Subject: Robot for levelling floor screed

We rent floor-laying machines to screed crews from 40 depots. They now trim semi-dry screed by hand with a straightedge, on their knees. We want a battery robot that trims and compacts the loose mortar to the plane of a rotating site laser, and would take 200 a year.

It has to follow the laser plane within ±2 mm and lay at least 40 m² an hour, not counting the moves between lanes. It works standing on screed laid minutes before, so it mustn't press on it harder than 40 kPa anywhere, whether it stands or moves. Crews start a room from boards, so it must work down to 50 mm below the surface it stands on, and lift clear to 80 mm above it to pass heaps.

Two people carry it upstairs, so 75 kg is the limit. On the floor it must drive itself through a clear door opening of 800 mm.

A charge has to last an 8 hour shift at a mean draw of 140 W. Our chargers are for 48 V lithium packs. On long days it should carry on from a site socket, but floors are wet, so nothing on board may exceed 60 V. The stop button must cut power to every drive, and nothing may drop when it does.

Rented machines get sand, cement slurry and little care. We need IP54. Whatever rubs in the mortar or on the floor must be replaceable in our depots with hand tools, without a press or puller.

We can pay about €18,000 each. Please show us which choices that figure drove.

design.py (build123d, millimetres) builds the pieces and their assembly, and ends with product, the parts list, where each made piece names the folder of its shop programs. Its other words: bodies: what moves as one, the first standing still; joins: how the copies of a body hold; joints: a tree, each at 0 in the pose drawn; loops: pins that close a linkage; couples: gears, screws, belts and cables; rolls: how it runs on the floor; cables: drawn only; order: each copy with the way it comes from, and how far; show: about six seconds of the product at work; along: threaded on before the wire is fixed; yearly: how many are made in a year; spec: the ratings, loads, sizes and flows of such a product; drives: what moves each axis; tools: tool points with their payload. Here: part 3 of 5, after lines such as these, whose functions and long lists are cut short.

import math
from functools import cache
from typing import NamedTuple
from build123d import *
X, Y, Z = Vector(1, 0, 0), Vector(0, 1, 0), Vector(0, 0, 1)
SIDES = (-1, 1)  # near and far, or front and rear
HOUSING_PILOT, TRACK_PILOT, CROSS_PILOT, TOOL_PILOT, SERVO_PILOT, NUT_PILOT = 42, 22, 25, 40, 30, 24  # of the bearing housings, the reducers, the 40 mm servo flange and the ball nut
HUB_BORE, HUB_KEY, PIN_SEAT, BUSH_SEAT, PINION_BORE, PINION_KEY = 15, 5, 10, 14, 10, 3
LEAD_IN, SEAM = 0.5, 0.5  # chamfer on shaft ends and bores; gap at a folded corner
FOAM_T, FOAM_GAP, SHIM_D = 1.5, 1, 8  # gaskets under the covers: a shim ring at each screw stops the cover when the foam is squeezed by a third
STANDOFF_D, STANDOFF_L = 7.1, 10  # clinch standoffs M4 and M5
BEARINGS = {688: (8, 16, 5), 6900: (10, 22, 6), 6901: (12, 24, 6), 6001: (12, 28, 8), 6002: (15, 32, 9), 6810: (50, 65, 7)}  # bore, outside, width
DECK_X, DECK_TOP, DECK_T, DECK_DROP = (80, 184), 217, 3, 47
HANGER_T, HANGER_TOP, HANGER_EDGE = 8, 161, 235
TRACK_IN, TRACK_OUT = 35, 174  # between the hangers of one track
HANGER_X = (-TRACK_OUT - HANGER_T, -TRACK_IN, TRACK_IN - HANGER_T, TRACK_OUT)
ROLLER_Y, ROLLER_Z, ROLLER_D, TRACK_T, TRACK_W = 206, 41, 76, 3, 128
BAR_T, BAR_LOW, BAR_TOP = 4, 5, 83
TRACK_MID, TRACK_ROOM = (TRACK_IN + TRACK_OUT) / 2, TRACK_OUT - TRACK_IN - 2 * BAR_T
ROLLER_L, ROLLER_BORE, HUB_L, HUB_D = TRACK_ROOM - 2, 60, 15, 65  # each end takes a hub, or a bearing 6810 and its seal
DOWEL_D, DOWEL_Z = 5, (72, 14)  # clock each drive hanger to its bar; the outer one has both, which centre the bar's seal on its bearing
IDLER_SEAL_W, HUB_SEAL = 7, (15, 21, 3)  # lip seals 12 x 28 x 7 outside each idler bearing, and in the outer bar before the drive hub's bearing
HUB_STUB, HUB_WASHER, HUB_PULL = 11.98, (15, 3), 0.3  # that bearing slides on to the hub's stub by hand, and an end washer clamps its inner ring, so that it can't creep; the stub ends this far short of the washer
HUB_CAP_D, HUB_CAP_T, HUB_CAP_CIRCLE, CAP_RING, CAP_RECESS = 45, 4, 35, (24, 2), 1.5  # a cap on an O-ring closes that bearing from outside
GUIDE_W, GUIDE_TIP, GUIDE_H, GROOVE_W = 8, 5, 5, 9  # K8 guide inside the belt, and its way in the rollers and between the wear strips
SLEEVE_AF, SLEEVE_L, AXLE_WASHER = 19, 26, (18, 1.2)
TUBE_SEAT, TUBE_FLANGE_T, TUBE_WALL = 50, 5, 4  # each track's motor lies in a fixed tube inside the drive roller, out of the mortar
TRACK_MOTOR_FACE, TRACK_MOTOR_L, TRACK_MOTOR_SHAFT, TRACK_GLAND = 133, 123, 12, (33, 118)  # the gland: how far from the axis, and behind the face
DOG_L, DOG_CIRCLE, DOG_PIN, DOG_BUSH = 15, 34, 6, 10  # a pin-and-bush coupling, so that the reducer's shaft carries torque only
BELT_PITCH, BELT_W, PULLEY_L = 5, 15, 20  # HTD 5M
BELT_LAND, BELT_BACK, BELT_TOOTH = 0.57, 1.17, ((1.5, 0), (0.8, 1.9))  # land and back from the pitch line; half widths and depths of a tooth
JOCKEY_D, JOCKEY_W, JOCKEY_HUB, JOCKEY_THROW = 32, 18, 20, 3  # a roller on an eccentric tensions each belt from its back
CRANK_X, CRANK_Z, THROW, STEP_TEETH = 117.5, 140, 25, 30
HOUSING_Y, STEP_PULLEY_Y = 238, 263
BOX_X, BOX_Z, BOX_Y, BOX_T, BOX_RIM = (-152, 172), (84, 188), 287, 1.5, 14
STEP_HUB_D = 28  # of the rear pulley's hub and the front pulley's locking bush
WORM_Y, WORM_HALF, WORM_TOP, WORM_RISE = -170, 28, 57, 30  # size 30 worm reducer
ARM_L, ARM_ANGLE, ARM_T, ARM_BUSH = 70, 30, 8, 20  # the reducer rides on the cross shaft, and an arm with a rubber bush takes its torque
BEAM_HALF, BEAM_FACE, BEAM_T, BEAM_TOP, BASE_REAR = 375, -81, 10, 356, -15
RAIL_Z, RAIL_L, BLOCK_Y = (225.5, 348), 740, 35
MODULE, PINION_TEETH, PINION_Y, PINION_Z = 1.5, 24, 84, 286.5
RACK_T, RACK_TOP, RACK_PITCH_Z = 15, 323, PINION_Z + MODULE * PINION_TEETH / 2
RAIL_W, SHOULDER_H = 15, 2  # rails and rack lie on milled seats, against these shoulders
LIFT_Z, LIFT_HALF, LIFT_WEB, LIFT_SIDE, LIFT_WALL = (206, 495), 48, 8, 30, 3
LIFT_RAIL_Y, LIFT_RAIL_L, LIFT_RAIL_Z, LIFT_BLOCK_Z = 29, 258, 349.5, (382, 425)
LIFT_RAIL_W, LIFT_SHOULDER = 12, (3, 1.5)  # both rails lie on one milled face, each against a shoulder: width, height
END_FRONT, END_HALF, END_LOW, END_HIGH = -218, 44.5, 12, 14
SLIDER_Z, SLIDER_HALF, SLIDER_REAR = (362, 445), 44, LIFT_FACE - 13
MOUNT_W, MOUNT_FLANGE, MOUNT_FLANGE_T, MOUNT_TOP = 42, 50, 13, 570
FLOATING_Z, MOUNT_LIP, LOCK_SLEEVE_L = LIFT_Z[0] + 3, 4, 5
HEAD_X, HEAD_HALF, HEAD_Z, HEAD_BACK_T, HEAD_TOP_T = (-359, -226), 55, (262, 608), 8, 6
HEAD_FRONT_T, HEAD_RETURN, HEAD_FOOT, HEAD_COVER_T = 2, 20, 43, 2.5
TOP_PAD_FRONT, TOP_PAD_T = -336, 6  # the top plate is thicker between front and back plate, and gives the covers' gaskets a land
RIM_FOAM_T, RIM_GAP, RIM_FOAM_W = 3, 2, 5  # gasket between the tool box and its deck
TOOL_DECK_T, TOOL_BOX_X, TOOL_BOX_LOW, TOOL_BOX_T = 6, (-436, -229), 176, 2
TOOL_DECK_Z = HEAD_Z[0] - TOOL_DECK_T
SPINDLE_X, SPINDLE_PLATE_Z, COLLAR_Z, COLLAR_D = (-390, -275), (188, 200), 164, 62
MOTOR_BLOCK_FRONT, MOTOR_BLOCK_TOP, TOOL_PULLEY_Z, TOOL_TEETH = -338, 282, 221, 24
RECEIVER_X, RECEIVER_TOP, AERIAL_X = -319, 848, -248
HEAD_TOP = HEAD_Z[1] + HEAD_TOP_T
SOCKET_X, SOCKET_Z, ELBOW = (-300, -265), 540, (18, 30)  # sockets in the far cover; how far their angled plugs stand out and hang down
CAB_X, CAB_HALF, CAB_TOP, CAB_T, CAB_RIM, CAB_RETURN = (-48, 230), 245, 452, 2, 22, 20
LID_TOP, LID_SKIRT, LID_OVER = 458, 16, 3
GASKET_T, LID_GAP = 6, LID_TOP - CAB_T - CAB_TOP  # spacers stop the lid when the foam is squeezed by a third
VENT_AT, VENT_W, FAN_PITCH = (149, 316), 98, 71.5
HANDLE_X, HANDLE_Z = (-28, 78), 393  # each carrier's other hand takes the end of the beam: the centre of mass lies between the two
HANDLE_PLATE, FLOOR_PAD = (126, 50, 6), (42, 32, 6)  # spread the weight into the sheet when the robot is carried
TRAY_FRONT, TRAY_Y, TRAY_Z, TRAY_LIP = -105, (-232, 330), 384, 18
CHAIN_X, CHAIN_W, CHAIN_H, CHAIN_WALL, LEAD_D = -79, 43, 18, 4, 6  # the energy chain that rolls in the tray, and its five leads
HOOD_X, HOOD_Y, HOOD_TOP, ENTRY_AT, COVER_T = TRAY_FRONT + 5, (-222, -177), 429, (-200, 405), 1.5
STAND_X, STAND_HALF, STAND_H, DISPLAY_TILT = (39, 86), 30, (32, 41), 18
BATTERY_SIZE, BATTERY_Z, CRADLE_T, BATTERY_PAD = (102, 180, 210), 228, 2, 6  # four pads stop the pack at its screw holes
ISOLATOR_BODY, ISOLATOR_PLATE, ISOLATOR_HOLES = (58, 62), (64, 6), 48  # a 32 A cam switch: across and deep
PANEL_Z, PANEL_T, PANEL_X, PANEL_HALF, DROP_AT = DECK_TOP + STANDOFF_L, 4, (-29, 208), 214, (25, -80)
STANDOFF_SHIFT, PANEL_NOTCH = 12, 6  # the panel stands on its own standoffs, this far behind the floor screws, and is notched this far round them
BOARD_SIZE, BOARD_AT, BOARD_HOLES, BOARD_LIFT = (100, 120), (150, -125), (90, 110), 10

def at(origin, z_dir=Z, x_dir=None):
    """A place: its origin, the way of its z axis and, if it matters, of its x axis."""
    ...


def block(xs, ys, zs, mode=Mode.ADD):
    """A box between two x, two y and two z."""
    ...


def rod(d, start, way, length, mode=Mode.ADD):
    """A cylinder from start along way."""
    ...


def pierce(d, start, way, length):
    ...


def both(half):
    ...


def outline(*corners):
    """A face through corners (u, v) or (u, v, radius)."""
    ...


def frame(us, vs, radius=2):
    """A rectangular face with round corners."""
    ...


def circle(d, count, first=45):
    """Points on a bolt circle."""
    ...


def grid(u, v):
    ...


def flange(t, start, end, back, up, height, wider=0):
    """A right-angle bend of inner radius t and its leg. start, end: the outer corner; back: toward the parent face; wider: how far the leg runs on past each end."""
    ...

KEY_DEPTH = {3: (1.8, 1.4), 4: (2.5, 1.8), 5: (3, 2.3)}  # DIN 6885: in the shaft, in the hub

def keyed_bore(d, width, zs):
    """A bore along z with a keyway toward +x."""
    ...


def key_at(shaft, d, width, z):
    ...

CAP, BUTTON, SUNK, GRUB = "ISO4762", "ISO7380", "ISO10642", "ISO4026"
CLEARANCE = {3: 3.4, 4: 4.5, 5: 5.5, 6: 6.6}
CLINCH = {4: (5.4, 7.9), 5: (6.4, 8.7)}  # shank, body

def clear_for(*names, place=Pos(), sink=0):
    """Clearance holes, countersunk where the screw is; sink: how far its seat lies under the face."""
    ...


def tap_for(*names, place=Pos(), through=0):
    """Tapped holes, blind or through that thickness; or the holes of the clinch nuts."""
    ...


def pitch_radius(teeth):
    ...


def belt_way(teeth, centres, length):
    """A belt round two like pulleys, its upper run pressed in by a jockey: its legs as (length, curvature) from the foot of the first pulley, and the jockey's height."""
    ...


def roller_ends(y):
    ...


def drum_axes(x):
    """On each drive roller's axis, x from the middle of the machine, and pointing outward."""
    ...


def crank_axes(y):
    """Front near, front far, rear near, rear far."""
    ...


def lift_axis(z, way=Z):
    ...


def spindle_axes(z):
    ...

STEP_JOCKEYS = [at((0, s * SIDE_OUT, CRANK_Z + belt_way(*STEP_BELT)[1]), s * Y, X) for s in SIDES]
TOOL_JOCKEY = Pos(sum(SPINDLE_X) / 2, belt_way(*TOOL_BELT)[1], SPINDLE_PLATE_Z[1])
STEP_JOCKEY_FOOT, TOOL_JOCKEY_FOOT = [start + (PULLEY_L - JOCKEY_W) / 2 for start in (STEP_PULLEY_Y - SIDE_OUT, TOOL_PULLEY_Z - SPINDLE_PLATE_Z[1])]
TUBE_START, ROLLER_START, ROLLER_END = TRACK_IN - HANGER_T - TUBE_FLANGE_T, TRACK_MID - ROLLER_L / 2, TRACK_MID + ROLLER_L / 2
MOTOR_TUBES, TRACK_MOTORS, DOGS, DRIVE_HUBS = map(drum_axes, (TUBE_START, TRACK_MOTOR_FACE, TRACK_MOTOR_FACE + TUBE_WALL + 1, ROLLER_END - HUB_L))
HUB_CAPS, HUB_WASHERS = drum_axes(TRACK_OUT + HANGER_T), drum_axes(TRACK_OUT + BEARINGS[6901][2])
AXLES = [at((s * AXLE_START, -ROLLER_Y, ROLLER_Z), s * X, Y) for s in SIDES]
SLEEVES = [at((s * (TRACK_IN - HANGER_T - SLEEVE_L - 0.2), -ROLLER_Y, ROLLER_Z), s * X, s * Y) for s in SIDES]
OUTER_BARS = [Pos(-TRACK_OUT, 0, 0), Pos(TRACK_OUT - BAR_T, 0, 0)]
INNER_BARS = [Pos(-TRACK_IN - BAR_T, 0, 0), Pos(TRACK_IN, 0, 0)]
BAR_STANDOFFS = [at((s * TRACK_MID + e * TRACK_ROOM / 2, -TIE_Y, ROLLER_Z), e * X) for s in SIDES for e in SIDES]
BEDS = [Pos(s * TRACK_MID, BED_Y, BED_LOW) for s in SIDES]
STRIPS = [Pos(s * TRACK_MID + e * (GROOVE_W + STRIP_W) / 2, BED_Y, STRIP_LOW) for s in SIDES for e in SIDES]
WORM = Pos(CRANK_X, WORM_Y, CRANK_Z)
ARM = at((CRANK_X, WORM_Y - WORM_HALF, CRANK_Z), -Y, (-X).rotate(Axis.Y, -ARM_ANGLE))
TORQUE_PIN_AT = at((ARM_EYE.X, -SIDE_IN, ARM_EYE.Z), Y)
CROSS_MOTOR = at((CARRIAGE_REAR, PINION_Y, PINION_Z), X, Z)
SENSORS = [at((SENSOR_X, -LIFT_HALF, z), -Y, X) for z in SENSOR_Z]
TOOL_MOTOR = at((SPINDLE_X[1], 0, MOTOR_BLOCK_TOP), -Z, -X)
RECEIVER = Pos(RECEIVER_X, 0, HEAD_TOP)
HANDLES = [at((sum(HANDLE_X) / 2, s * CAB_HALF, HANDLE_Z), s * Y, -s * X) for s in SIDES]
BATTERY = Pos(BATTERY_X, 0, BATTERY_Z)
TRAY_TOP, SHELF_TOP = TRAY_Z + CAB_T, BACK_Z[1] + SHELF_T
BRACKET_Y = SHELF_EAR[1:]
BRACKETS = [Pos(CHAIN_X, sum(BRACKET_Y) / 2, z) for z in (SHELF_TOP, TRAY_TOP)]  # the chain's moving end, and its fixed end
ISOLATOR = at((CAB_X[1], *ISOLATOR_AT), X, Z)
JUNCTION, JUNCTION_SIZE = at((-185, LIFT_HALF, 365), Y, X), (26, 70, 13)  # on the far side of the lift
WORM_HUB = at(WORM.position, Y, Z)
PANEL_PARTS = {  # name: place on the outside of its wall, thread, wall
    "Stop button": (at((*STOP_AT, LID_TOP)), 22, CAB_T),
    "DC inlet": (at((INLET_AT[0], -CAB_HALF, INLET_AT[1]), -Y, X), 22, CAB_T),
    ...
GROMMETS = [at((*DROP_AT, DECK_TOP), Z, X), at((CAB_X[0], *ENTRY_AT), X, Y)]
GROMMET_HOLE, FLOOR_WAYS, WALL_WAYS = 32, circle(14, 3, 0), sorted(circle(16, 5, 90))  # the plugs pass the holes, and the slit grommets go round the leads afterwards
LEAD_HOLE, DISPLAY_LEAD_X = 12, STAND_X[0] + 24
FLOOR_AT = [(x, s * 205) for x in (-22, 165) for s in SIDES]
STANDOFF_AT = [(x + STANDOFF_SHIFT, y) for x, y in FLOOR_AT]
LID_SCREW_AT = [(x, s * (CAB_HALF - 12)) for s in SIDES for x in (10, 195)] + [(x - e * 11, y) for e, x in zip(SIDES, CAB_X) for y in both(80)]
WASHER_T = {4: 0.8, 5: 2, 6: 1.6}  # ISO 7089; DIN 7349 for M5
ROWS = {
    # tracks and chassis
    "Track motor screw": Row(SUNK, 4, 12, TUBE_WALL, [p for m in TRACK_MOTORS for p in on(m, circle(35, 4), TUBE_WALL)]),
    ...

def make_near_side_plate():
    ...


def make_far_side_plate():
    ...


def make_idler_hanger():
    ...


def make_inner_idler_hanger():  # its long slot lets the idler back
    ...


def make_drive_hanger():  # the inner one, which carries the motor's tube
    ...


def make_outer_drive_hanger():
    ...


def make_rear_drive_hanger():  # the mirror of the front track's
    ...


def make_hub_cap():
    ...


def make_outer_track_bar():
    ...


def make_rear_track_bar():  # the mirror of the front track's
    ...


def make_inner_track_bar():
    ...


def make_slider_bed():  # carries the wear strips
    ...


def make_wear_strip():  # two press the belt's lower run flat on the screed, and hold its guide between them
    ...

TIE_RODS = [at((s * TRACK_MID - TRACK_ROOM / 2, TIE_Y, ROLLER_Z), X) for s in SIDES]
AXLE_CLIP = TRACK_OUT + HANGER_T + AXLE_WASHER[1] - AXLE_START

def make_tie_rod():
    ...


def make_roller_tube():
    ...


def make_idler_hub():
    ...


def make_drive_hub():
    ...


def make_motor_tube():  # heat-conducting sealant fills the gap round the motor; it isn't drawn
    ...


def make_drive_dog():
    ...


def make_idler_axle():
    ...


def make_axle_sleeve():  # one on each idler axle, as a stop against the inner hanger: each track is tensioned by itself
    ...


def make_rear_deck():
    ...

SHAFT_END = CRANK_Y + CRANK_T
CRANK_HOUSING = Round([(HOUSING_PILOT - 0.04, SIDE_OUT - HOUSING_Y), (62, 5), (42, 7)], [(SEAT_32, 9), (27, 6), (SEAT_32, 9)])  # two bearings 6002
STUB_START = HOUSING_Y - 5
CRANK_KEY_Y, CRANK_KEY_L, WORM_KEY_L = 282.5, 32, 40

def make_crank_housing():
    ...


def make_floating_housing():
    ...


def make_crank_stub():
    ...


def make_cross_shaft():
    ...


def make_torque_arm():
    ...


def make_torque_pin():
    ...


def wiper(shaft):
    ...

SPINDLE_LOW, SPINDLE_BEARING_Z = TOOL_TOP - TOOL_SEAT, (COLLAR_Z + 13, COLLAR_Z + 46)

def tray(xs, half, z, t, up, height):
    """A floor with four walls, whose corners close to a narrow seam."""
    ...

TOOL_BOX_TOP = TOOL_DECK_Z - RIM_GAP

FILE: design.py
def make_tool_box():
    with BuildPart() as box:
        tray(TOOL_BOX_X, HEAD_HALF, TOOL_BOX_LOW, TOOL_BOX_T, Z, TOOL_BOX_TOP - TOOL_BOX_LOW)
        for x in SPINDLE_X:
            pierce(COLLAR_D + 1, (x, 0, TOOL_BOX_LOW), Z, TOOL_BOX_T)
        clear_for("Tool box screw")
    return box.part


def make_tool_box_gasket():  # at its free thickness, stuck under the deck
    with BuildPart() as gasket:
        with BuildSketch(Plane.XY.offset(TOOL_DECK_Z - RIM_FOAM_T)):
            add(frame(TOOL_BOX_X, both(HEAD_HALF)))
            add(frame((TOOL_BOX_X[0] + RIM_FOAM_W, TOOL_BOX_X[1] - RIM_FOAM_W), both(HEAD_HALF - RIM_FOAM_W)), mode=Mode.SUBTRACT)
        extrude(amount=RIM_FOAM_T)
    return gasket.part


def make_collar_wiper():  # stuck on the tool box's floor
    return wiper(COLLAR_D)


# ---------------------------------------------------------------- cabinet
def panel_holes(*names):
    """Holes of 22.5 or 12.5 for buttons and sockets."""
    for name in names:
        place, d, wall = PANEL_PARTS[name]
        pierce(d + 0.5, place.position, -Plane(place).z_dir, wall)


def wall_rim(x, inward):
    """The top of an end wall, folded in between the side panels."""
    t, half = CAB_T, CAB_HALF - CAB_RIM - 1 - CAB_T
    block((x, x + inward.X * t), both(half), (CAB_TOP - 4 * t, CAB_TOP - 2 * t))
    flange(t, (x, -half, CAB_TOP), (x, half, CAB_TOP), -Z, inward, CAB_RETURN)


def make_cabinet_tub():  # floor and front wall
    t, (front, rear), lip = CAB_T, CAB_X, CAB_HALF - CAB_RIM - 3
    with BuildPart() as tub:
        block((front + 2 * t, rear - 5 * t), both(CAB_HALF), (DECK_TOP, DECK_TOP + t))
        block((rear - 5 * t, rear - 3 * t), both(lip), (DECK_TOP, DECK_TOP + t))
        for s in SIDES:  # beside the lip the floor runs on to the rear wall, so that sealant has only the bend's relief to close
            block((rear - 5 * t, rear - t), (s * (lip + t), s * CAB_HALF), (DECK_TOP, DECK_TOP + t))
        flange(t, (front, -CAB_HALF, DECK_TOP), (front, CAB_HALF, DECK_TOP), X, Z, CAB_TOP - DECK_TOP - 4 * t)
        flange(t, (rear - t, -lip, DECK_TOP), (rear - t, lip, DECK_TOP), -X, Z, 28)
        wall_rim(front, X)
        for place in GROMMETS:
            pierce(GROMMET_HOLE, place.position, Plane(place).z_dir, t)
        for x, y in STANDOFF_AT:
            pierce(STANDOFF_D, (x, y, DECK_TOP), Z, t)
        clear_for("Wall screw", "Front floor screw", "Rear floor screw")
        tap_for("Tray screw", "Hood screw", "Rear wall screw", "Lid screw")
    return tub.part


def make_rear_wall():
    t, x = CAB_T, CAB_X[1]
    with BuildPart() as wall:
        block((x - t, x), both(CAB_HALF), (DECK_TOP, CAB_TOP - 4 * t))
        wall_rim(x, -X)
        panel_holes("Battery socket")
        pierce(12, ISOLATOR.position, -X, t)
        clear_for("Wall screw", "Rear wall screw", "Isolator screw")
        tap_for("Cradle screw", "Lid screw")
    return wall.part


def cabinet_side(s):
    t, y = CAB_T, s * CAB_HALF
    xs, zs = (CAB_X[0] + t, CAB_X[1] - t), (DECK_TOP + t, CAB_TOP)
    inner_x, inner_z = (xs[0] + 2 * t, xs[1] - 2 * t), (zs[0] + 2 * t, zs[1] - 2 * t)
    with BuildPart() as side:
        block(inner_x, (y - s * t, y), inner_z)
        for e, x, z in zip(SIDES, xs, zs):
            flange(t, (x, y, inner_z[0]), (x, y, inner_z[1]), -e * X, -s * Y, CAB_RIM)
            flange(t, (inner_x[0], y, z), (inner_x[1], y, z), -e * Z, -s * Y, CAB_RIM)
        pierce(76, (VENT_AT[0], y, VENT_AT[1]), -s * Y, t)
        panel_holes(*(["DC inlet", "Fuse holder"] if s < 0 else []))
        clear_for("Handle screw", "Vent screw", "Fan screw")
        tap_for("Wall screw", "Lid screw")
    return side.part


def make_near_cabinet_side():
    return cabinet_side(-1)


def make_far_cabinet_side():
    return cabinet_side(1)


def make_handle_plate():
    with BuildPart() as plate:
        with BuildSketch():
            RectangleRounded(*HANDLE_PLATE[:2], 4)
            with GridLocations(HANDLE_X[1] - HANDLE_X[0], 1, 2, 1):
                Circle(CLEARANCE[5] / 2, mode=Mode.SUBTRACT)
        extrude(amount=HANDLE_PLATE[2])
    return plate.part


def make_floor_pad():  # stuck to the floor, round a standoff of the panel
    with BuildPart() as pad:
        with BuildSketch():
            RectangleRounded(*FLOOR_PAD[:2], 3)
            Circle(CLEARANCE[5] / 2, mode=Mode.SUBTRACT)
            with Locations((STANDOFF_SHIFT, 0)):
                Circle(STANDOFF_D / 2 + 0.1, mode=Mode.SUBTRACT)
        extrude(amount=FLOOR_PAD[2])
    return pad.part


def make_lid():
    with BuildPart() as lid:
        tray((CAB_X[0] - LID_OVER, CAB_X[1] + LID_OVER), CAB_HALF + LID_OVER, LID_TOP, CAB_T, -Z, LID_SKIRT)
        pierce(LEAD_HOLE, (DISPLAY_LEAD_X, 0, LID_TOP), -Z, CAB_T)
        panel_holes("Stop button", "Power switch", "Start button")
        clear_for("Lid screw", "Stand screw")
    return lid.part


def make_lid_gasket():  # at its free thickness
    with BuildPart() as gasket:
        with BuildSketch(Plane.XY.offset(CAB_TOP - (GASKET_T - LID_GAP) / 2)):
            add(frame((CAB_X[0] + 2, CAB_X[1] - 2), both(CAB_HALF - 2), 4))
            add(frame((CAB_X[0] + CAB_RETURN, CAB_X[1] - CAB_RETURN), both(CAB_HALF - CAB_RIM), 4), mode=Mode.SUBTRACT)
            with Locations(*LID_SCREW_AT):
                Circle(4, mode=Mode.SUBTRACT)
        extrude(amount=GASKET_T)
    return gasket.part


def make_electrics_panel():
    with BuildPart() as panel:
        with BuildSketch(Plane.XY.offset(PANEL_Z)):
            add(frame(PANEL_X, both(PANEL_HALF), 4))
            with Locations(DROP_AT):
                Circle(20, mode=Mode.SUBTRACT)
            for x, y in FLOOR_AT:  # the floor screws come out without the panel, and the panel without them
                front = x - PANEL_NOTCH if x > 0 else PANEL_X[0] - PANEL_NOTCH
                add(frame((front, x + PANEL_NOTCH), sorted(math.copysign(v, y) for v in (abs(y) - PANEL_NOTCH, PANEL_HALF + PANEL_NOTCH)), 4), mode=Mode.SUBTRACT)
        extrude(amount=PANEL_T)
        clear_for("Panel screw")
        tap_for("Unit screw", "Board screw", through=PANEL_T)
    return panel.part


def make_controller_board():
    with BuildPart() as board:
        with BuildSketch():
            Rectangle(*BOARD_SIZE)
            with GridLocations(*BOARD_HOLES, 2, 2):
                Circle(1.6, mode=Mode.SUBTRACT)
        extrude(amount=1.6)
    return board.part


def make_cable_tray():
    t, (near, far), wall = CAB_T, TRAY_Y, CAB_X[0]
    with BuildPart() as trough:
        block((TRAY_FRONT + 2 * t, wall - 2 * t), (near + 2 * t, far), (TRAY_Z, TRAY_Z + t))
        flange(t, (TRAY_FRONT, near + 2 * t, TRAY_Z), (TRAY_FRONT, far, TRAY_Z), X, Z, TRAY_LIP)
        flange(t, (TRAY_FRONT + 2 * t, near, TRAY_Z), (wall - 2 * t, near, TRAY_Z), Y, Z, TRAY_LIP, 2 * t - SEAM)
        flange(t, (wall, near + 2 * t, TRAY_Z + t), (wall, far, TRAY_Z + t), -X, -Z, 20)
        clear_for("Tray screw", "Tray bracket screw")
    return trough.part


def make_cable_hood():
    front, wall, (near, far), t = HOOD_X, CAB_X[0], HOOD_Y, 2.5
    with BuildPart() as hood:
        with BuildSketch(Plane.XZ.offset(-near)):
            add(outline((front, TRAY_TOP), (wall, TRAY_TOP), (wall, HOOD_TOP + 10), (wall - 6, HOOD_TOP + 10), (wall - 6, HOOD_TOP), (front, HOOD_TOP, 8)))
        extrude(amount=far - near, dir=Y)
        with BuildSketch(Plane.XZ.offset(-near)):
            add(outline((front + t, TRAY_TOP), (wall, TRAY_TOP), (wall, HOOD_TOP - t), (front + t, HOOD_TOP - t, 8 - t)))
        extrude(amount=far - near - t, dir=Y, mode=Mode.SUBTRACT)
        block([CHAIN_X + x for x in both(CHAIN_W / 2 - CHAIN_WALL)], (far - t, far), (TRAY_TOP, HOOD_TOP - 10), Mode.SUBTRACT)  # open below, so that the hood lifts off the leads
        for (x, _, z), _ in ROWS["Hood cover screw"].seats:
            block((x - 5, x + 5), (near, near + 9), (z - 5, HOOD_TOP - t))
            pierce(5, (x, near, z), Y, 9)  # for heat-set inserts M4
        clear_for("Hood screw")
    return hood.part


def make_hood_cover():
    with BuildPart() as cover:
        with BuildSketch(Plane.XZ.offset(-HOOD_Y[0])):
            add(outline((HOOD_X, TRAY_TOP + SEAM, 1), (CAB_X[0] - SEAM, TRAY_TOP + SEAM, 1), (CAB_X[0] - SEAM, HOOD_TOP, 1), (HOOD_X, HOOD_TOP, 8)))
        extrude(amount=COVER_T, dir=-Y)
        clear_for("Hood cover screw")
    return cover.part


def make_display_stand():
    (front, rear), (low, high) = STAND_X, STAND_H
    with BuildPart() as stand:
        with BuildSketch(Plane.XZ):
            add(outline((front, LID_TOP), (rear, LID_TOP), (rear - high * math.tan(math.radians(DISPLAY_TILT)), LID_TOP + high), (front, LID_TOP + low, 2)))
        extrude(amount=STAND_HALF, both=True)
        block((DISPLAY_LEAD_X - 9, rear), both(8), (LID_TOP, LID_TOP + 28), Mode.SUBTRACT)  # way of the display's lead
        for point, _ in ROWS["Stand screw"].seats:
            pierce(5, (*point[:2], LID_TOP), Z, 9)  # for heat-set inserts M4
        clear_for("Display screw", sink=25)
    return stand.part


def make_battery_cradle():
    t, x, half, low, top = CRADLE_T, CAB_X[1], BATTERY_SIZE[1] / 2 + CRADLE_T, BATTERY_Z - CRADLE_T, 428
    with BuildPart() as cradle:
        block((x, x + t), both(half - 2 * t), (low + 2 * t, top))
        flange(t, (x, 2 * t - half, low), (x, half - 2 * t, low), Z, X, 80)
        for s in SIDES:
            flange(t, (x, s * half, low + 2 * t), (x, s * half, top), -s * Y, X, 55)
        clear_for("Cradle screw", "Battery screw")
    return cradle.part


# ---------------------------------------------------------------- bought parts
HEADS = {CAP: {3: (5.5, 3), 4: (7, 4), 5: (8.5, 5), 6: (10, 6)}, BUTTON: {3: (5.7, 1.65), 4: (7.6, 2.2), 5: (9.5, 2.75), 6: (10.5, 3.3)}}
SOCKETS = {CAP: {3: 2.5, 4: 3, 5: 4, 6: 5}, BUTTON: {3: 2, 4: 2.5, 5: 3, 6: 4}, SUNK: {3: 2, 4: 2.5, 5: 3, 6: 4}, GRUB: {4: 2, 5: 2.5}}


@cache
def make_screw(kind, d, length):
    r, (across, high) = d / 2, HEADS.get(kind, {}).get(d, (0, 0))
    head = {CAP: [(r, 0), (across / 2, 0), (across / 2, 0.9 * high), (across / 2 - 0.1 * high, high)],
            BUTTON: [(r, 0), (across / 2, 0), (across / 2, 0.15 * high), (0.42 * across, 0.55 * high), (0.25 * across, high)],
            SUNK: [(r, -0.62 * d), (1.12 * d, 0)], GRUB: [(r, 0)]}[kind]
    with BuildPart() as screw:
        with BuildSketch(Plane.XZ):
            add(outline((0, -length), (0.76 * r, -length), (r, 0.24 * r - length), *head, (0, high)))
        revolve(axis=Axis.Z)
        with BuildSketch(Plane.XY.offset(high)):
            RegularPolygon(SOCKETS[kind][d] / 2, 6, major_radius=False)
        extrude(amount=-0.35 * d, mode=Mode.SUBTRACT)
    return screw.part


@cache
def make_ring(bore, *steps):
    """Washers, spacers, bushes, seals, grommets and bearing rings: steps (diameter, from, to) round one bore."""
    with BuildPart() as ring:
        for d, low, high in steps:
            rod(d, (0, 0, low), Z, high - low)
        if bore:
            pierce(bore, (0, 0, -500), Z, 1000)
    return ring.part


def make_inner_ring(size):
    bore, outside, width = BEARINGS[size]
    return make_ring(bore, (bore + 0.32 * (outside - bore), 0, width))


def make_outer_ring(size):
    bore, outside, width = BEARINGS[size]
    return make_ring(bore + 0.32 * (outside - bore) + 0.1, (outside, 0, width))


CIRCLIPS = {8: (7.6, 0.8, 3.2, 1.5), 12: (11.5, 1, 3.3, 2.1), 15: (14.3, 1, 3.6, 2.2)}  # DIN 471: groove, thickness, height of the lugs, width at the back

@cache
def make_circlip(shaft):
    groove, thick, lug, back = CIRCLIPS[shaft]
    r = groove / 2
    with BuildPart() as clip:
        with BuildSketch():
            with Locations((-0.2 * back, 0)):
                Circle(r + 0.8 * back)
            Rectangle(groove, 7, align=(Align.MIN, Align.CENTER))
            Circle(r + lug, mode=Mode.INTERSECT)
            Circle(r, mode=Mode.SUBTRACT)
            Rectangle(groove, 1.8, align=(Align.MIN, Align.CENTER), mode=Mode.SUBTRACT)
            with Locations(*[(r + lug / 2 - 0.4, y) for y in both(2.2)]):
                Circle(0.6, mode=Mode.SUBTRACT)
        extrude(amount=thick)
    return clip.part


def make_hub_washer():
    with BuildPart() as washer:
        rod(HUB_WASHER[0], (0, 0, 0), Z, HUB_WASHER[1])
        clear_for("Hub screw", place=HUB_WASHERS[0])
    return washer.part


@cache
def make_key(width, length):  # DIN 6885 A
    with BuildPart() as key:
        with BuildSketch():
            SlotOverall(length, width)
        extrude(amount=width)
    return key.part


@cache
def make_panel_nut(d):
    with BuildPart() as nut:
        with BuildSketch():
            RegularPolygon(d / 2 + 2.5, 6, major_radius=False)
            Circle(d / 2, mode=Mode.SUBTRACT)
        extrude(amount=4)
    return nut.part


def make_lock_nut(d, across, hexagon, collar, high):  # ISO 10511
    with BuildPart() as nut:
        with BuildSketch():
            RegularPolygon(across / 2, 6, major_radius=False)
        extrude(amount=hexagon)
        rod(collar, (0, 0, 0), Z, high)
        pierce(d, (0, 0, 0), Z, high)
    return nut.part


def make_o_ring(bore, cord):
    with BuildPart() as ring:
        Torus((bore + cord) / 2, cord / 2)
    return ring.part


def make_block(xs, ys, zs):
    """Pads, and sealant that fills a square gap."""
    with BuildPart() as piece:
        block(xs, ys, zs)
    return piece.part


def make_corner_seal(t, length, bead=0):
    """Sealant in the corner between two bends, dressed to their radius: the corner points to +x and +y, and its seam runs along z; bead: how far it goes on inside."""
    with BuildPart() as seal:
        with BuildSketch(Plane.XZ):
            Circle(2 * t)
            Rectangle(2 * t, 2 * t, align=(Align.MIN, Align.MAX), mode=Mode.INTERSECT)
            Rectangle(2 * t, length, align=Align.MIN)
        revolve(axis=Axis.Z, revolution_arc=90)
        if bead:
            block((0, t), (0, t), (0, bead))
    return seal.part


def corner(origin, u, v, way):
    """The place of a corner that points along u and v, with its seam along way."""
    return at(origin, way, u if u.cross(v).dot(way) > 0 else v)


@cache
def make_pulley(teeth, bore, key=0, hub=0):
    tip = pitch_radius(teeth) - BELT_LAND
    with BuildPart() as pulley:
        with BuildSketch():
            Circle(tip)
            with PolarLocations(tip, teeth):
                Polygon((0.5, 1.9), (-2.15, 1), (-2.15, -1), (0.5, -1.9), align=None, mode=Mode.SUBTRACT)
        extrude(amount=PULLEY_L)
        for z in (0, PULLEY_L - 1.5):
            rod(2 * tip + 5, (0, 0, z), Z, 1.5)
        if hub:
            rod(STEP_HUB_D, (0, 0, PULLEY_L), Z, hub)
        if key:
            keyed_bore(bore, key, (0, PULLEY_L + hub))
            pierce(4, (0, 0, PULLEY_L / 2), -X, tip + 1)
        else:
            pierce(bore, (0, 0, 0), Z, PULLEY_L)
    return pulley.part


def make_timing_belt(teeth, centres, length):
    """Round two pulleys, the first at the origin and the second along x."""
    legs, _ = belt_way(teeth, centres, length)

    def point(s, h):  # s along the pitch line, h outside it
        x, y, way, s = 0, -pitch_radius(teeth), 0, s % length
        for leg, curve in legs:
            step = min(s, leg)
            chord, turn = 2 * math.sin(step * curve / 2) / curve if curve else step, step * curve
            x, y, way, s = x + chord * math.cos(way + turn / 2), y + chord * math.sin(way + turn / 2), way + turn, s - step
        return x + h * math.sin(way), y - h * math.cos(way)

    tooth, start = [(-u, h) for u, h in BELT_TOOTH] + list(BELT_TOOTH[::-1]), 0
    with BuildPart() as belt:
        with BuildSketch():
            with BuildLine():
                for leg, curve in legs:
                    a, middle, b = [point(start + leg * k / 2, BELT_BACK) for k in range(3)]
                    ThreePointArc(a, middle, b) if curve else Line(a, b)
                    start += leg
            make_face()
            add(outline(*[point(k * BELT_PITCH + u, -BELT_LAND - h + 0.02) for k in range(length // BELT_PITCH) for u, h in tooth]), mode=Mode.SUBTRACT)
        extrude(amount=BELT_W / 2, both=True)
    return belt.part


def jockey_hub(foot):
    """An eccentric with flats for a spanner; the roller runs on it, foot above its seat."""
    with BuildSketch(mode=Mode.PRIVATE) as flats:
        RegularPolygon(11, 6, major_radius=False)
    extrude(flats.sketch, foot - 2)
    rod(JOCKEY_HUB, (0, 0, 0), Z, foot + JOCKEY_W)


def make_step_jockey():
    with BuildPart() as hub:
        jockey_hub(STEP_JOCKEY_FOOT)
        clear_for("Step jockey screw", place=STEP_JOCKEYS[0], sink=JOCKEY_W)
    return hub.part


def make_tool_jockey():
    with BuildPart() as hub:
        jockey_hub(TOOL_JOCKEY_FOOT)
        tap_for("Tool jockey screw", place=TOOL_JOCKEY)
    return hub.part


def make_jockey_roller(foot):
    return make_ring(JOCKEY_HUB + 0.1, (JOCKEY_D, foot, foot + JOCKEY_W))


def make_track_belt():
    with BuildPart() as belt:
        with BuildSketch(Plane.YZ):
            SlotCenterToCenter(2 * ROLLER_Y, ROLLER_D + 2 * TRACK_T)
            SlotCenterToCenter(2 * ROLLER_Y, ROLLER_D, mode=Mode.SUBTRACT)
        extrude(amount=TRACK_W / 2, both=True)
        with BuildSketch(Plane.YZ, mode=Mode.PRIVATE) as inside:
            SlotCenterToCenter(2 * ROLLER_Y, ROLLER_D)
        with BuildSketch(Plane.XZ.offset(ROLLER_Y)) as guide:
            r = ROLLER_D / 2
            add(outline((-GUIDE_W / 2, -r), (GUIDE_W / 2, -r), (GUIDE_TIP / 2, GUIDE_H - r), (-GUIDE_TIP / 2, GUIDE_H - r)))
        sweep(guide.sketch, inside.sketch.wire())
    return belt.part


def servo_body(size, start, way, length, x_dir=X):
    """A square motor frame with bevelled edges."""
    with BuildSketch(Plane(at(start, way, x_dir)), mode=Mode.PRIVATE) as section:
        Rectangle(size, size)
        chamfer(section.vertices(), size / 7)
    extrude(section.sketch, length, dir=way)


PLUG_L, PLUG_BACK = 22, 92  # M17 hybrid plugs on the motors, and how far behind the flange


def keyed_plug(start, way):
    rod(20, start, way, PLUG_L - 4)
    rod(12, start, way, PLUG_L)


def gear_motor(size, gearbox, motor, pilot, shaft, row, place):
    """A round planetary reducer and its motor behind the face z = 0."""
    with BuildPart() as case:
        rod(size, (0, 0, 0), -Z, gearbox)
        servo_body(size, (0, 0, -gearbox), -Z, motor)
        rod(pilot, (0, 0, 0), Z, 2)
        keyed_plug((size / 2, 0, -PLUG_BACK), X)
        pierce(shaft + 0.1, (0, 0, 2), -Z, 22)
        tap_for(row, place=place)
    return case.part


def make_motor_shaft(d, length, key=0):
    with BuildPart() as shaft:
        rod(d, (0, 0, -19.9), Z, length + 19.9)
        if key:
            block((0, d / 2 + KEY_DEPTH[key][1] - 0.2), both(key / 2), (length - 16, length - 1))
    return shaft.part


def make_track_motor():
    with BuildPart() as case:
        rod(42, (0, 0, 0), -Z, TRACK_MOTOR_L)
        rod(TRACK_PILOT, (0, 0, 0), Z, 2)
        rod(9, (0, 0, -TRACK_GLAND[1]), X, TRACK_GLAND[0])
        pierce(TRACK_MOTOR_SHAFT + 0.1, (0, 0, 2), -Z, 22)
        tap_for("Track motor screw", place=TRACK_MOTORS[0])
    return case.part


def make_cross_motor():
    return gear_motor(42, 58, 125, CROSS_PILOT, PINION_BORE, "Cross motor screw", CROSS_MOTOR)


def make_tool_motor():
    return gear_motor(60, 55, 85, TOOL_PILOT, 12, "Tool motor screw", TOOL_MOTOR)


LIFT_MOTOR_L, ENCODER_PLUG = 88, (26, 16, 64)  # the plug's foot: from the axis, to the far side, and above the flange


def make_lift_motor():  # 40 mm servo flange: pilot 30, bolt circle 46, shaft 8
    with BuildPart() as case:
        block(both(20), both(20), (-5, 0))
        servo_body(40, (0, 0, 0), -Z, LIFT_MOTOR_L)
        rod(SERVO_PILOT, (0, 0, 0), Z, 2.5)
        for zs in ((-LIFT_MOTOR_L + 2, -60), (-55, -27)):  # housings of the encoder's and the motor's plugs
            block((20, 31), both(10), zs)
        block((21, 31), (-10, -ENCODER_PLUG[1] - 5), (-ENCODER_PLUG[2], -ENCODER_PLUG[2] - 16))
        for x, y in circle(46, 4):
            pierce(8, (x, y, -5), -Z, LIFT_MOTOR_L)
        pierce(8.1, (0, 0, 2.5), -Z, 22.5)
        clear_for("Lift motor screw", place=lift_axis(MOUNT_TOP, -Z))
    return case.part


def make_worm_motor():
    with BuildPart() as case:
        block(both(40), both(WORM_HALF), (-40, WORM_TOP))
        fillet(case.edges().filter_by(Axis.Y).group_by(Axis.Z)[0], 16)
        rod(52, (-40, 0, WORM_RISE), -X, 15)
        servo_body(60, (-55, 0, WORM_RISE), -X, 92, Y)
        keyed_plug((DROP_AT[0] - CRANK_X, 30, WORM_RISE), Y)
        pierce(25.1, (0, -WORM_HALF, 0), Y, 2 * WORM_HALF)
        tap_for("Worm screw", place=WORM)
    return case.part


def make_worm_output():
    with BuildPart() as hub:
        rod(25, (0, 0, -31.5), Z, 72)
        keyed_bore(HUB_BORE, HUB_KEY, (-31.5, 40.5))
        tap_for("Worm set screw", place=WORM_HUB)
    return hub.part


GUIDES = {15: dict(width=RAIL_W, high=15, waist=11, top=28, gap=4.3, block=(61.4, 34), holes=(26, 26), d=4, deep=6, hole=(4.5, 7.5, 5.3), pitch=60, length=RAIL_L),
          12: dict(width=LIFT_RAIL_W, high=8, waist=10, top=13, gap=3, block=(34.7, 27), holes=(15, 20), d=3, deep=3.5, hole=(3.5, 6, 4.5), pitch=25, length=LIFT_RAIL_L)}


def rail_section(g, play):
    w, n, h = g["width"] / 2 + play, g["waist"] / 2 + play, g["high"]
    half = [(w, -play), (w, 0.45 * h - play), (n, 0.58 * h - play), (n, 0.68 * h), (w, 0.8 * h - play), (w, h + play)]
    return Plane.YZ * outline(*half, *[(-y, z) for y, z in half[::-1]])


def make_rail(size):
    g = GUIDES[size]
    hole, head, sink = g["hole"]
    with BuildPart() as rail:
        extrude(rail_section(g, 0), g["length"] / 2, both=True)
        with Locations((0, 0, g["high"])), GridLocations(g["pitch"], 1, g["length"] // g["pitch"] + 1, 1):
            CounterBoreHole(hole / 2, head / 2, sink)
    return rail.part


def make_guide_block(size):
    g = GUIDES[size]
    length, width = g["block"]
    with BuildPart() as runner:
        block(both(0.33 * length), both(width / 2), (g["gap"], g["top"]))
        block(both(length / 2), both(width / 2 - 0.5), (g["gap"], g["top"] - 1))  # end caps with wipers
        extrude(rail_section(g, 0.05), length, both=True, mode=Mode.SUBTRACT)
        for x, y in grid(*g["holes"]):
            pierce(g["d"], (x, y, g["top"]), -Z, g["deep"])
    return runner.part


def make_rack():
    pitch, lean = math.pi * MODULE, math.tan(math.radians(20))
    tip, root = RACK_PITCH_Z - MODULE, RACK_PITCH_Z + 1.25 * MODULE
    gaps = [y for k in range(-100, 100) if abs(y := PINION_Y + k * pitch) < BEAM_HALF - pitch / 2]
    flank = lambda z: pitch / 4 - (z - RACK_PITCH_Z) * lean
    teeth = [(y + s * flank(z), z) for y in gaps for s, z in ((-1, tip), (-1, root), (1, root), (1, tip))]
    with BuildPart() as rack:
        with BuildSketch(Plane.YZ.offset(BEAM_FACE)):
            add(outline((-BEAM_HALF, tip), *teeth, (BEAM_HALF, tip), (BEAM_HALF, RACK_TOP), (-BEAM_HALF, RACK_TOP)))
        extrude(amount=RACK_T, dir=-X)
        clear_for("Rack screw", sink=5)
    return rack.part


BALL_THREAD, BALL_JOURNAL, BALL_NUT = (LIFT_Z[0] + END_LOW + 0.5, LIFT_Z[1] - 12), 521, (SLIDER_Z[0] - 10, SLIDER_Z[0] + 30)
BALL_GROOVE = (FLOATING_Z - 1.4, FLOATING_Z - 0.5)  # for the circlip under the floating bearing, which leaves the screw 0.5 of play


def make_ball_screw():
    with BuildPart() as screw:
        add(make_ring(0, (7.6, *BALL_GROOVE), (8, LIFT_Z[0], BALL_GROOVE[0]), (8, BALL_GROOVE[1], MOUNT_TOP - 28), (12, *BALL_THREAD), (10, BALL_THREAD[1], BALL_JOURNAL)))
        with BuildSketch(Plane.XY.offset(LIFT_Z[0])):
            RegularPolygon(2, 6, major_radius=False)  # a key here holds the screw while the lock nut is tightened
        extrude(amount=5, mode=Mode.SUBTRACT)
    return screw.part


def make_ball_nut():
    with BuildPart() as nut:
        rod(40, (0, 0, BALL_NUT[0]), Z, 10)
        block(both(15), both(20), BALL_NUT, Mode.INTERSECT)
        rod(NUT_PILOT, (0, 0, BALL_NUT[0]), Z, BALL_NUT[1] - BALL_NUT[0])
        pierce(12, (0, 0, BALL_NUT[0]), Z, BALL_NUT[1] - BALL_NUT[0])
        clear_for("Ball nut screw", place=lift_axis(0))
    return nut.part


def make_limit_sensor():
    with BuildPart() as sensor:
        block(both(6), both(15), (0, 7))
        chamfer(sensor.edges().group_by(Axis.Z)[-1], 0.8)
        clear_for("Sensor screw", place=SENSORS[0])
    return sensor.part


def make_chain_bracket():
    ys = both((BRACKET_Y[1] - BRACKET_Y[0]) / 2)
    with BuildPart() as bracket:
        block(both(CHAIN_W / 2), ys, (0, CHAIN_H))
        block(both(CHAIN_W / 2 - CHAIN_WALL), ys, (CHAIN_WALL, CHAIN_H), Mode.SUBTRACT)
        pierce(6, (-CHAIN_W / 2, 0, CHAIN_H / 2 + 1), X, CHAIN_W)  # for the pins of the first link
        tap_for("Bracket screw", place=BRACKETS[0], through=CHAIN_WALL)
    return bracket.part


def make_junction_box():
    with BuildPart() as box:
        with BuildSketch():
            RectangleRounded(*JUNCTION_SIZE[:2], 3)
        extrude(amount=JUNCTION_SIZE[2])
        clear_for("Junction screw", place=JUNCTION)
    return box.part


def make_coupling(row, place, bore, d, length):
    with BuildPart() as coupling:
        rod(d, (0, 0, 0), Z, length)
        pierce(bore, (0, 0, 0), Z, length)
        block((0, d), both(0.5), (0, length), Mode.SUBTRACT)
        clear_for(row, place=place, sink=10)
        tap_for(row, place=place, through=12)
    return coupling.part


def make_grommet(hole, wall, lead, ways=((0, 0),)):
    with BuildPart() as grommet:
        rod(hole + 0.2, (0, 0, 0), Z, wall)
        for z in (-2, wall):
            rod(hole + 2.5, (0, 0, z), Z, 2)
        with Locations(*[(x, y, wall + 2) for x, y in ways]):
            Hole(lead / 2)
    return grommet.part


def make_crank_cap():
    with BuildPart() as cap:
        rod(45, (0, 0, 0), -Z, 11)
        pierce(HOUSING_PILOT - 1, (0, 0, 0), -Z, 9.6)
    return cap.part


def make_receiver():
    high = RECEIVER_TOP - HEAD_TOP
    with BuildPart() as receiver:
        for radius, flat, top in ((46, 27, 36), (44, 25, high)):
            with BuildSketch():
                Circle(radius)
                with Locations((-flat, 0)):
                    Rectangle(20, 92, align=(Align.MAX, Align.CENTER), mode=Mode.SUBTRACT)
            extrude(amount=top)
        fillet(receiver.edges().group_by(Axis.Z)[-1], 2)
        block((-26, -24.4), both(30), (128.5, 130), Mode.SUBTRACT)  # on-grade mark
        rod(15, (0, 0, 0), -Z, 14)  # M12 socket
        tap_for("Receiver screw", place=RECEIVER)
    return receiver.part


def panel_part(name, *steps, behind=18):
    """A button or socket: steps (diameter, from, to) in front of its wall, and a threaded barrel behind it."""
    _, d, wall = PANEL_PARTS[name]
    rod(d, (0, 0, 0), -Z, wall + 8)
    rod(d - 2, (0, 0, 0), -Z, wall + behind)
    for across, low, high in steps:
        rod(across, (0, 0, low), Z, high - low)


def make_stop_button():
    with BuildPart() as button:
        panel_part("Stop button", (50, 0, 2), (24, 0, 6), (36, 6, 20), (27, 20, 26), behind=45)
        fillet(button.edges().filter_by(GeomType.CIRCLE).filter_by(lambda e: 13 < e.radius < 20), 1.5)
    return button.part


def make_dc_inlet():
    with BuildPart() as socket:
        panel_part("DC inlet", behind=30)
        with BuildSketch():
            RectangleRounded(38, 27, 10)
        extrude(amount=4)
        for x in both(8.5):  # a cap over each pole
            rod(16, (x, 0, 4), Z, 4)
        fillet(socket.edges().group_by(Axis.Z)[-1], 2)
    return socket.part


def make_isolator():
    across, deep = ISOLATOR_BODY
    with BuildPart() as switch:
        block(both(across / 2), both(across / 2), (-CAB_T - deep, -CAB_T))
        rod(6, (0, 0, -CAB_T), Z, 20)
        tap_for("Isolator screw", place=ISOLATOR)
    return switch.part


def make_isolator_knob():  # with its front plate
    across, thick = ISOLATOR_PLATE
    with BuildPart() as knob:
        with BuildSketch():
            RectangleRounded(across, across, 4)
        extrude(amount=thick)
        rod(38, (0, 0, thick), Z, 8)
        block(both(22), both(6), (thick + 1, thick + 26))
        pierce(6.1, (0, 0, 0), Z, 19)
        clear_for("Isolator screw", place=ISOLATOR)
    return knob.part


def make_head_socket(name, across):
    """A panel socket with its angled plug."""
    out, down = ELBOW
    with BuildPart() as socket:
        panel_part(name, (across + 6, 0, 3), (across, 3, out + across / 2))
        rod(across - 4, (0, 0, out), X, down)
    return socket.part


def make_battery_socket():
    with BuildPart() as socket:
        panel_part("Battery socket", (32, 0, 4), (24, 4, 30), behind=25)
    return socket.part


def make_power_switch():
    with BuildPart() as switch:
        panel_part("Power switch", (20, 0, 5), (11, 5, 11), (5, 11, 20), behind=25)
    return switch.part


def make_start_button():
    with BuildPart() as button:
        panel_part("Start button", (17, 0, 4), (11, 4, 8), behind=25)
    return button.part


def make_fuse_holder():
    with BuildPart() as holder:
        panel_part("Fuse holder", (19, 0, 7), (15, 7, 16), behind=35)
        fillet(holder.edges().group_by(Axis.Z)[-1], 2)
    return holder.part


def make_aerial():
    with BuildPart() as aerial:
        panel_part("Aerial", (29, 0, 110), behind=12)
        fillet(aerial.edges().group_by(Axis.Z)[-1], 2.5)
    return aerial.part


def make_breather():
    with BuildPart() as vent:
        panel_part("Breather", (20, 0, 4), behind=8)
        fillet(vent.edges().group_by(Axis.Z)[-1], 1)
    return vent.part


def make_louvre():
    with BuildPart() as louvre:
        block(both(VENT_W / 2), both(VENT_W / 2), (0, 9))
        chamfer(louvre.edges().group_by(Axis.Z)[-1], 1)
        block(both(42), both(42), (2, 9), Mode.SUBTRACT)
        pierce(74, (0, 0, 0), Z, 2)
        with BuildSketch(Plane.YZ):
            with GridLocations(6, 1, 14, 1):
                add(outline((2.5, 3), (1.2, 3), (-2.5, 8.5), (-0.2, 8.5)))
        extrude(amount=42, both=True)
        for x, y in grid(FAN_PITCH, FAN_PITCH):
            rod(8, (x, y, 0), Z, 8)
            pierce(4, (x, y, 0), Z, 9)
    return louvre.part


def make_fan():
    with BuildPart() as fan:
        with BuildSketch():
            RectangleRounded(80, 80, 4)
            Circle(38, mode=Mode.SUBTRACT)
            Circle(16)
            with PolarLocations(27, 7):
                Rectangle(25, 7, rotation=20)
            with GridLocations(FAN_PITCH, FAN_PITCH, 2, 2):
                Circle(2.25, mode=Mode.SUBTRACT)
        extrude(amount=25)
    return fan.part


def make_handle():
    half = (HANDLE_X[1] - HANDLE_X[0]) / 2
    with BuildPart() as handle:
        with BuildSketch(Plane.XZ):
            add(outline((-half - 5, 0), (5 - half, 0), (5 - half, 30, 2), (half - 5, 30, 2), (half - 5, 0), (half + 5, 0), (half + 5, 39, 4), (-half - 5, 39, 4)))
        extrude(amount=4.5, both=True)
        tap_for("Handle screw", place=HANDLES[0])
    return handle.part


def make_display():
    with BuildPart() as display:
        with BuildSketch():
            add(frame(both(42), (4, 66), 3))
        extrude(amount=9)
        block(both(36), (10, 60), (8.4, 9), Mode.SUBTRACT)
        for x in both(20):
            pierce(3, (x, 30, 0), Z, 6.5)
    return display.part


def make_battery():
    deep, wide, high = BATTERY_SIZE
    with BuildPart() as pack:
        block((BATTERY_PAD, deep), both(wide / 2), (0, high))
        fillet(pack.edges().filter_by(Axis.Z), 8)
        block((deep - 25, deep), both(50), (high - 50, high - 22), Mode.SUBTRACT)  # grip
        tap_for("Battery screw", place=BATTERY)
    return pack.part


def make_unit(size, fins=0, plugs=()):
    """A boxed electric unit with a foot at each end."""
    long, short = max(size[:2]), min(size[:2])
    with BuildPart() as unit:
        with Locations(Rot(0, 0, 90 * (size[1] > size[0]))):
            block(both(long / 2), both(short / 2), (0, size[2] - 6 * bool(plugs)))
            for x in plugs:
                block((x - 3.2, x + 3.2), both(7), (0, size[2]))
            block(both(long / 2 + 12), both(8), (0, 2))
            for s in SIDES:
                pierce(4.5, (s * (long / 2 + 6), 0, 0), Z, 2)
            for k in range(fins):
                x = (k - (fins - 1) / 2) * 9
                block((x - 2.5, x + 2.5), (short / 2 - 5, short / 2), (0, size[2]), Mode.SUBTRACT)
    return unit.part


def screws(name):
    row = ROWS[name]
    return [seat * make_screw(row.kind, row.d, row.length) for seat in row.places()]


def clinch_nuts(name):
    row = ROWS[name]
    shank, body = CLINCH[row.d]
    return [seat * Rot(180, 0, 0) * make_ring(row.d, (shank, -0.9, 0), (body, 0, 2)) for seat in row.places(row.grip + row.sheet)]


def at_each(places, piece):
    return [place * piece for place in places]


IDLER_ENDS = roller_ends(-ROLLER_Y)
IDLER_BEARINGS = [m * Pos(0, 0, IDLER_SEAL_W) for m in IDLER_ENDS]
DOWELS = [at((HANGER_X[k] - BAR_T * (k % 2), ROLLER_Y, z), X) for z, hangers in zip(DOWEL_Z, (range(4), (0, 3))) for k in hangers]
GASKET_SHIM = make_ring(4.1, (SHIM_D, 0, FOAM_GAP))
SIDE_BOX_CORNERS = [corner((x - e * 2 * BOX_T, s * (BOX_Y - 2 * BOX_T), z - f * 2 * BOX_T), e * X, f * Z, -s * Y) for s in SIDES for e, x in zip(SIDES, BOX_X) for f, z in zip(SIDES, BOX_Z)]
TOOL_BOX_CORNERS = [corner((x - e * 2 * TOOL_BOX_T, s * (HEAD_HALF - 2 * TOOL_BOX_T), TOOL_BOX_LOW + 2 * TOOL_BOX_T), e * X, s * Y, Z) for e, x in zip(SIDES, TOOL_BOX_X) for s in SIDES]
HEAD_CORNERS = [Pos(x, s * (HEAD_HALF - HEAD_FRONT_T), z - f * HEAD_FRONT_T) for f, x, z in zip(SIDES, (MOTOR_BLOCK_FRONT, TOP_PAD_FRONT), HEAD_Z) for s in SIDES]
CAB_CORNERS = [Pos(x - e * 2 * CAB_T, s * (CAB_HALF - CAB_RIM / 2), z) for s in SIDES for e, x in zip(SIDES, CAB_X) for z in (DECK_TOP + 2 * CAB_T, CAB_TOP - CAB_T)]
DRUM_BEARINGS, HUB_BEARINGS = drum_axes(ROLLER_START + HUB_L - BEARINGS[6810][2]), drum_axes(TRACK_OUT)
CRANK_BEARINGS = [m * Pos(0, 0, z) for m in crank_axes(HOUSING_Y) for z in (0, 15)]
SCREW_BEARINGS = [lift_axis(BALL_THREAD[1] + z) for z in (0, 6)]
SPINDLE_BEARINGS = [m * Pos(0, 0, z) for m in spindle_axes(0) for z in SPINDLE_BEARING_Z]
CROSS_SHAFT_AT = at((CRANK_X, -SHAFT_END, CRANK_Z), Y, Z)
COUPLING_AT = [m * Pos(x, y, 0) for m in DOGS for x, y in circle(DOG_CIRCLE, 4)]

if __name__ == "__main__":
    assembly = Compound(children=[
        make_near_side_plate(),  # Near side plate-1
        make_far_side_plate(),  # Far side plate-1
        make_rear_deck(),  # Rear deck-1
        *at_each([Pos(x, 0, 0) for x in HANGER_X[::3]], make_idler_hanger()),  # Idler hanger
        *at_each([Pos(x, 0, 0) for x in HANGER_X[1:3]], make_inner_idler_hanger()),  # Inner idler hanger
        *at_each([Pos(x, 0, 0) for x in HANGER_X[1:3]], make_drive_hanger()),  # Drive hanger
        Pos(HANGER_X[0], 0, 0) * make_outer_drive_hanger(),  # Outer drive hanger-1
        Pos(HANGER_X[3], 0, 0) * make_rear_drive_hanger(),  # Rear drive hanger-1
        *at_each(DOWELS, make_ring(0, (DOWEL_D, 0, HANGER_T + BAR_T))),  # Hanger dowel
        OUTER_BARS[0] * make_outer_track_bar(),  # Outer track bar-1
        OUTER_BARS[1] * make_rear_track_bar(),  # Rear track bar-1
        *at_each(INNER_BARS, make_inner_track_bar()),  # Inner track bar
        *at_each(BAR_STANDOFFS, make_ring(5, (STANDOFF_D, 0, STANDOFF_L))),  # Bar standoff
        *at_each(ROWS["Bar screw"].places(WASHER_T[5]), make_ring(5.3, (15, 0, WASHER_T[5]))),  # Bar washer
        *at_each(BEDS, make_slider_bed()),  # Slider bed
        *at_each(STRIPS, make_wear_strip()),  # Wear strip
        *at_each(TIE_RODS, make_tie_rod()),  # Tie rod
        *at_each(roller_ends(ROLLER_Y)[::2] + IDLER_ENDS[::2], make_roller_tube()),  # Roller tube
        *at_each(DRIVE_HUBS, make_drive_hub()),  # Drive hub
        *at_each(IDLER_ENDS, make_idler_hub()),  # Idler hub
        *at_each(IDLER_ENDS, make_ring(12, (BEARINGS[6001][1], 0, IDLER_SEAL_W))),  # Idler seal
        *at_each(AXLES, make_idler_axle()),  # Idler axle
        *at_each(SLEEVES, make_axle_sleeve()),  # Axle sleeve
        *at_each([m * Pos(0, 0, AXLE_CLIP) for m in AXLES], make_ring(12.1, (AXLE_WASHER[0], -AXLE_WASHER[1], 0))),  # Axle washer
        *at_each([m * Pos(0, 0, AXLE_CLIP) for m in AXLES], make_circlip(12)),  # Axle circlip
        *at_each(IDLER_BEARINGS, make_inner_ring(6001)),  # Roller bearing inner
        *at_each(IDLER_BEARINGS, make_outer_ring(6001)),  # Roller bearing outer
        *at_each(HUB_BEARINGS, make_inner_ring(6901)),  # Hub bearing inner
        *at_each(HUB_BEARINGS, make_outer_ring(6901)),  # Hub bearing outer
        *at_each(drum_axes(TRACK_OUT - BAR_T), make_ring(HUB_SEAL[0], (HUB_SEAL[1], 0, HUB_SEAL[2]))),  # Hub seal
        *at_each(HUB_CAPS, make_hub_cap()),  # Hub cap
        *at_each([m * Pos(0, 0, CAP_RECESS / 2) for m in HUB_CAPS], make_o_ring(*CAP_RING)),  # Hub cap ring
        *at_each(DRUM_BEARINGS, make_inner_ring(6810)),  # Drum bearing inner
        *at_each(DRUM_BEARINGS, make_outer_ring(6810)),  # Drum bearing outer
        *at_each(drum_axes(ROLLER_START), make_ring(TUBE_SEAT - 0.02, (HUB_D, 0, 7))),  # Drum seal
        *at_each(HUB_WASHERS, make_hub_washer()),  # Hub washer
        *at_each(MOTOR_TUBES, make_motor_tube()),  # Motor tube
        *at_each(TRACK_MOTORS, make_track_motor()),  # Track motor
        *at_each(TRACK_MOTORS, make_motor_shaft(TRACK_MOTOR_SHAFT, TUBE_WALL + 1 + DOG_L, 4)),  # Track motor shaft
        *at_each(DOGS, make_drive_dog()),  # Drive dog
        *at_each(COUPLING_AT, make_ring(DOG_PIN - 0.1, (DOG_BUSH + 0.1, 0, DOG_L))),  # Dog bush
        *at_each([m * Pos(0, 0, 3) for m in COUPLING_AT], make_ring(0, (DOG_PIN, 0, 28))),  # Drive pin
        *at_each([Pos(s * TRACK_MID, 0, ROLLER_Z) for s in SIDES], make_track_belt()),  # Track belt
        WORM * make_worm_motor(),  # Step motor-1
        WORM_HUB * make_worm_output(),  # Step motor output-1
        ARM * make_torque_arm(),  # Torque arm-1
        ARM * Pos(ARM_L, 0, 0) * make_ring(10, (ARM_BUSH + 0.04, -1, ARM_T + 1)),  # Torque bush-1
        TORQUE_PIN_AT * make_torque_pin(),  # Torque pin-1
        CROSS_SHAFT_AT * make_cross_shaft(),  # Cross shaft-1
        key_at(CROSS_SHAFT_AT, HUB_BORE, HUB_KEY, SHAFT_END + WORM_Y) * make_key(5, WORM_KEY_L),  # Worm key-1
        *at_each(crank_axes(STUB_START)[:2], make_crank_stub()),  # Crank stub
        *at_each(crank_axes(HOUSING_Y)[:3], make_crank_housing()),  # Crank housing
        crank_axes(HOUSING_Y)[3] * make_floating_housing(),  # Floating housing-1
        crank_axes(HOUSING_Y + BEARINGS[6002][2])[3] * make_ring(15.1, (20, 0, CRANK_HOUSING.inside[1][1])),  # Bearing spacer-1
        *at_each(CRANK_BEARINGS, make_inner_ring(6002)),  # Crank bearing inner
        *at_each(CRANK_BEARINGS, make_outer_ring(6002)),  # Crank bearing outer
        *at_each(crank_axes(HOUSING_Y - 1), make_circlip(15)),  # Crank circlip
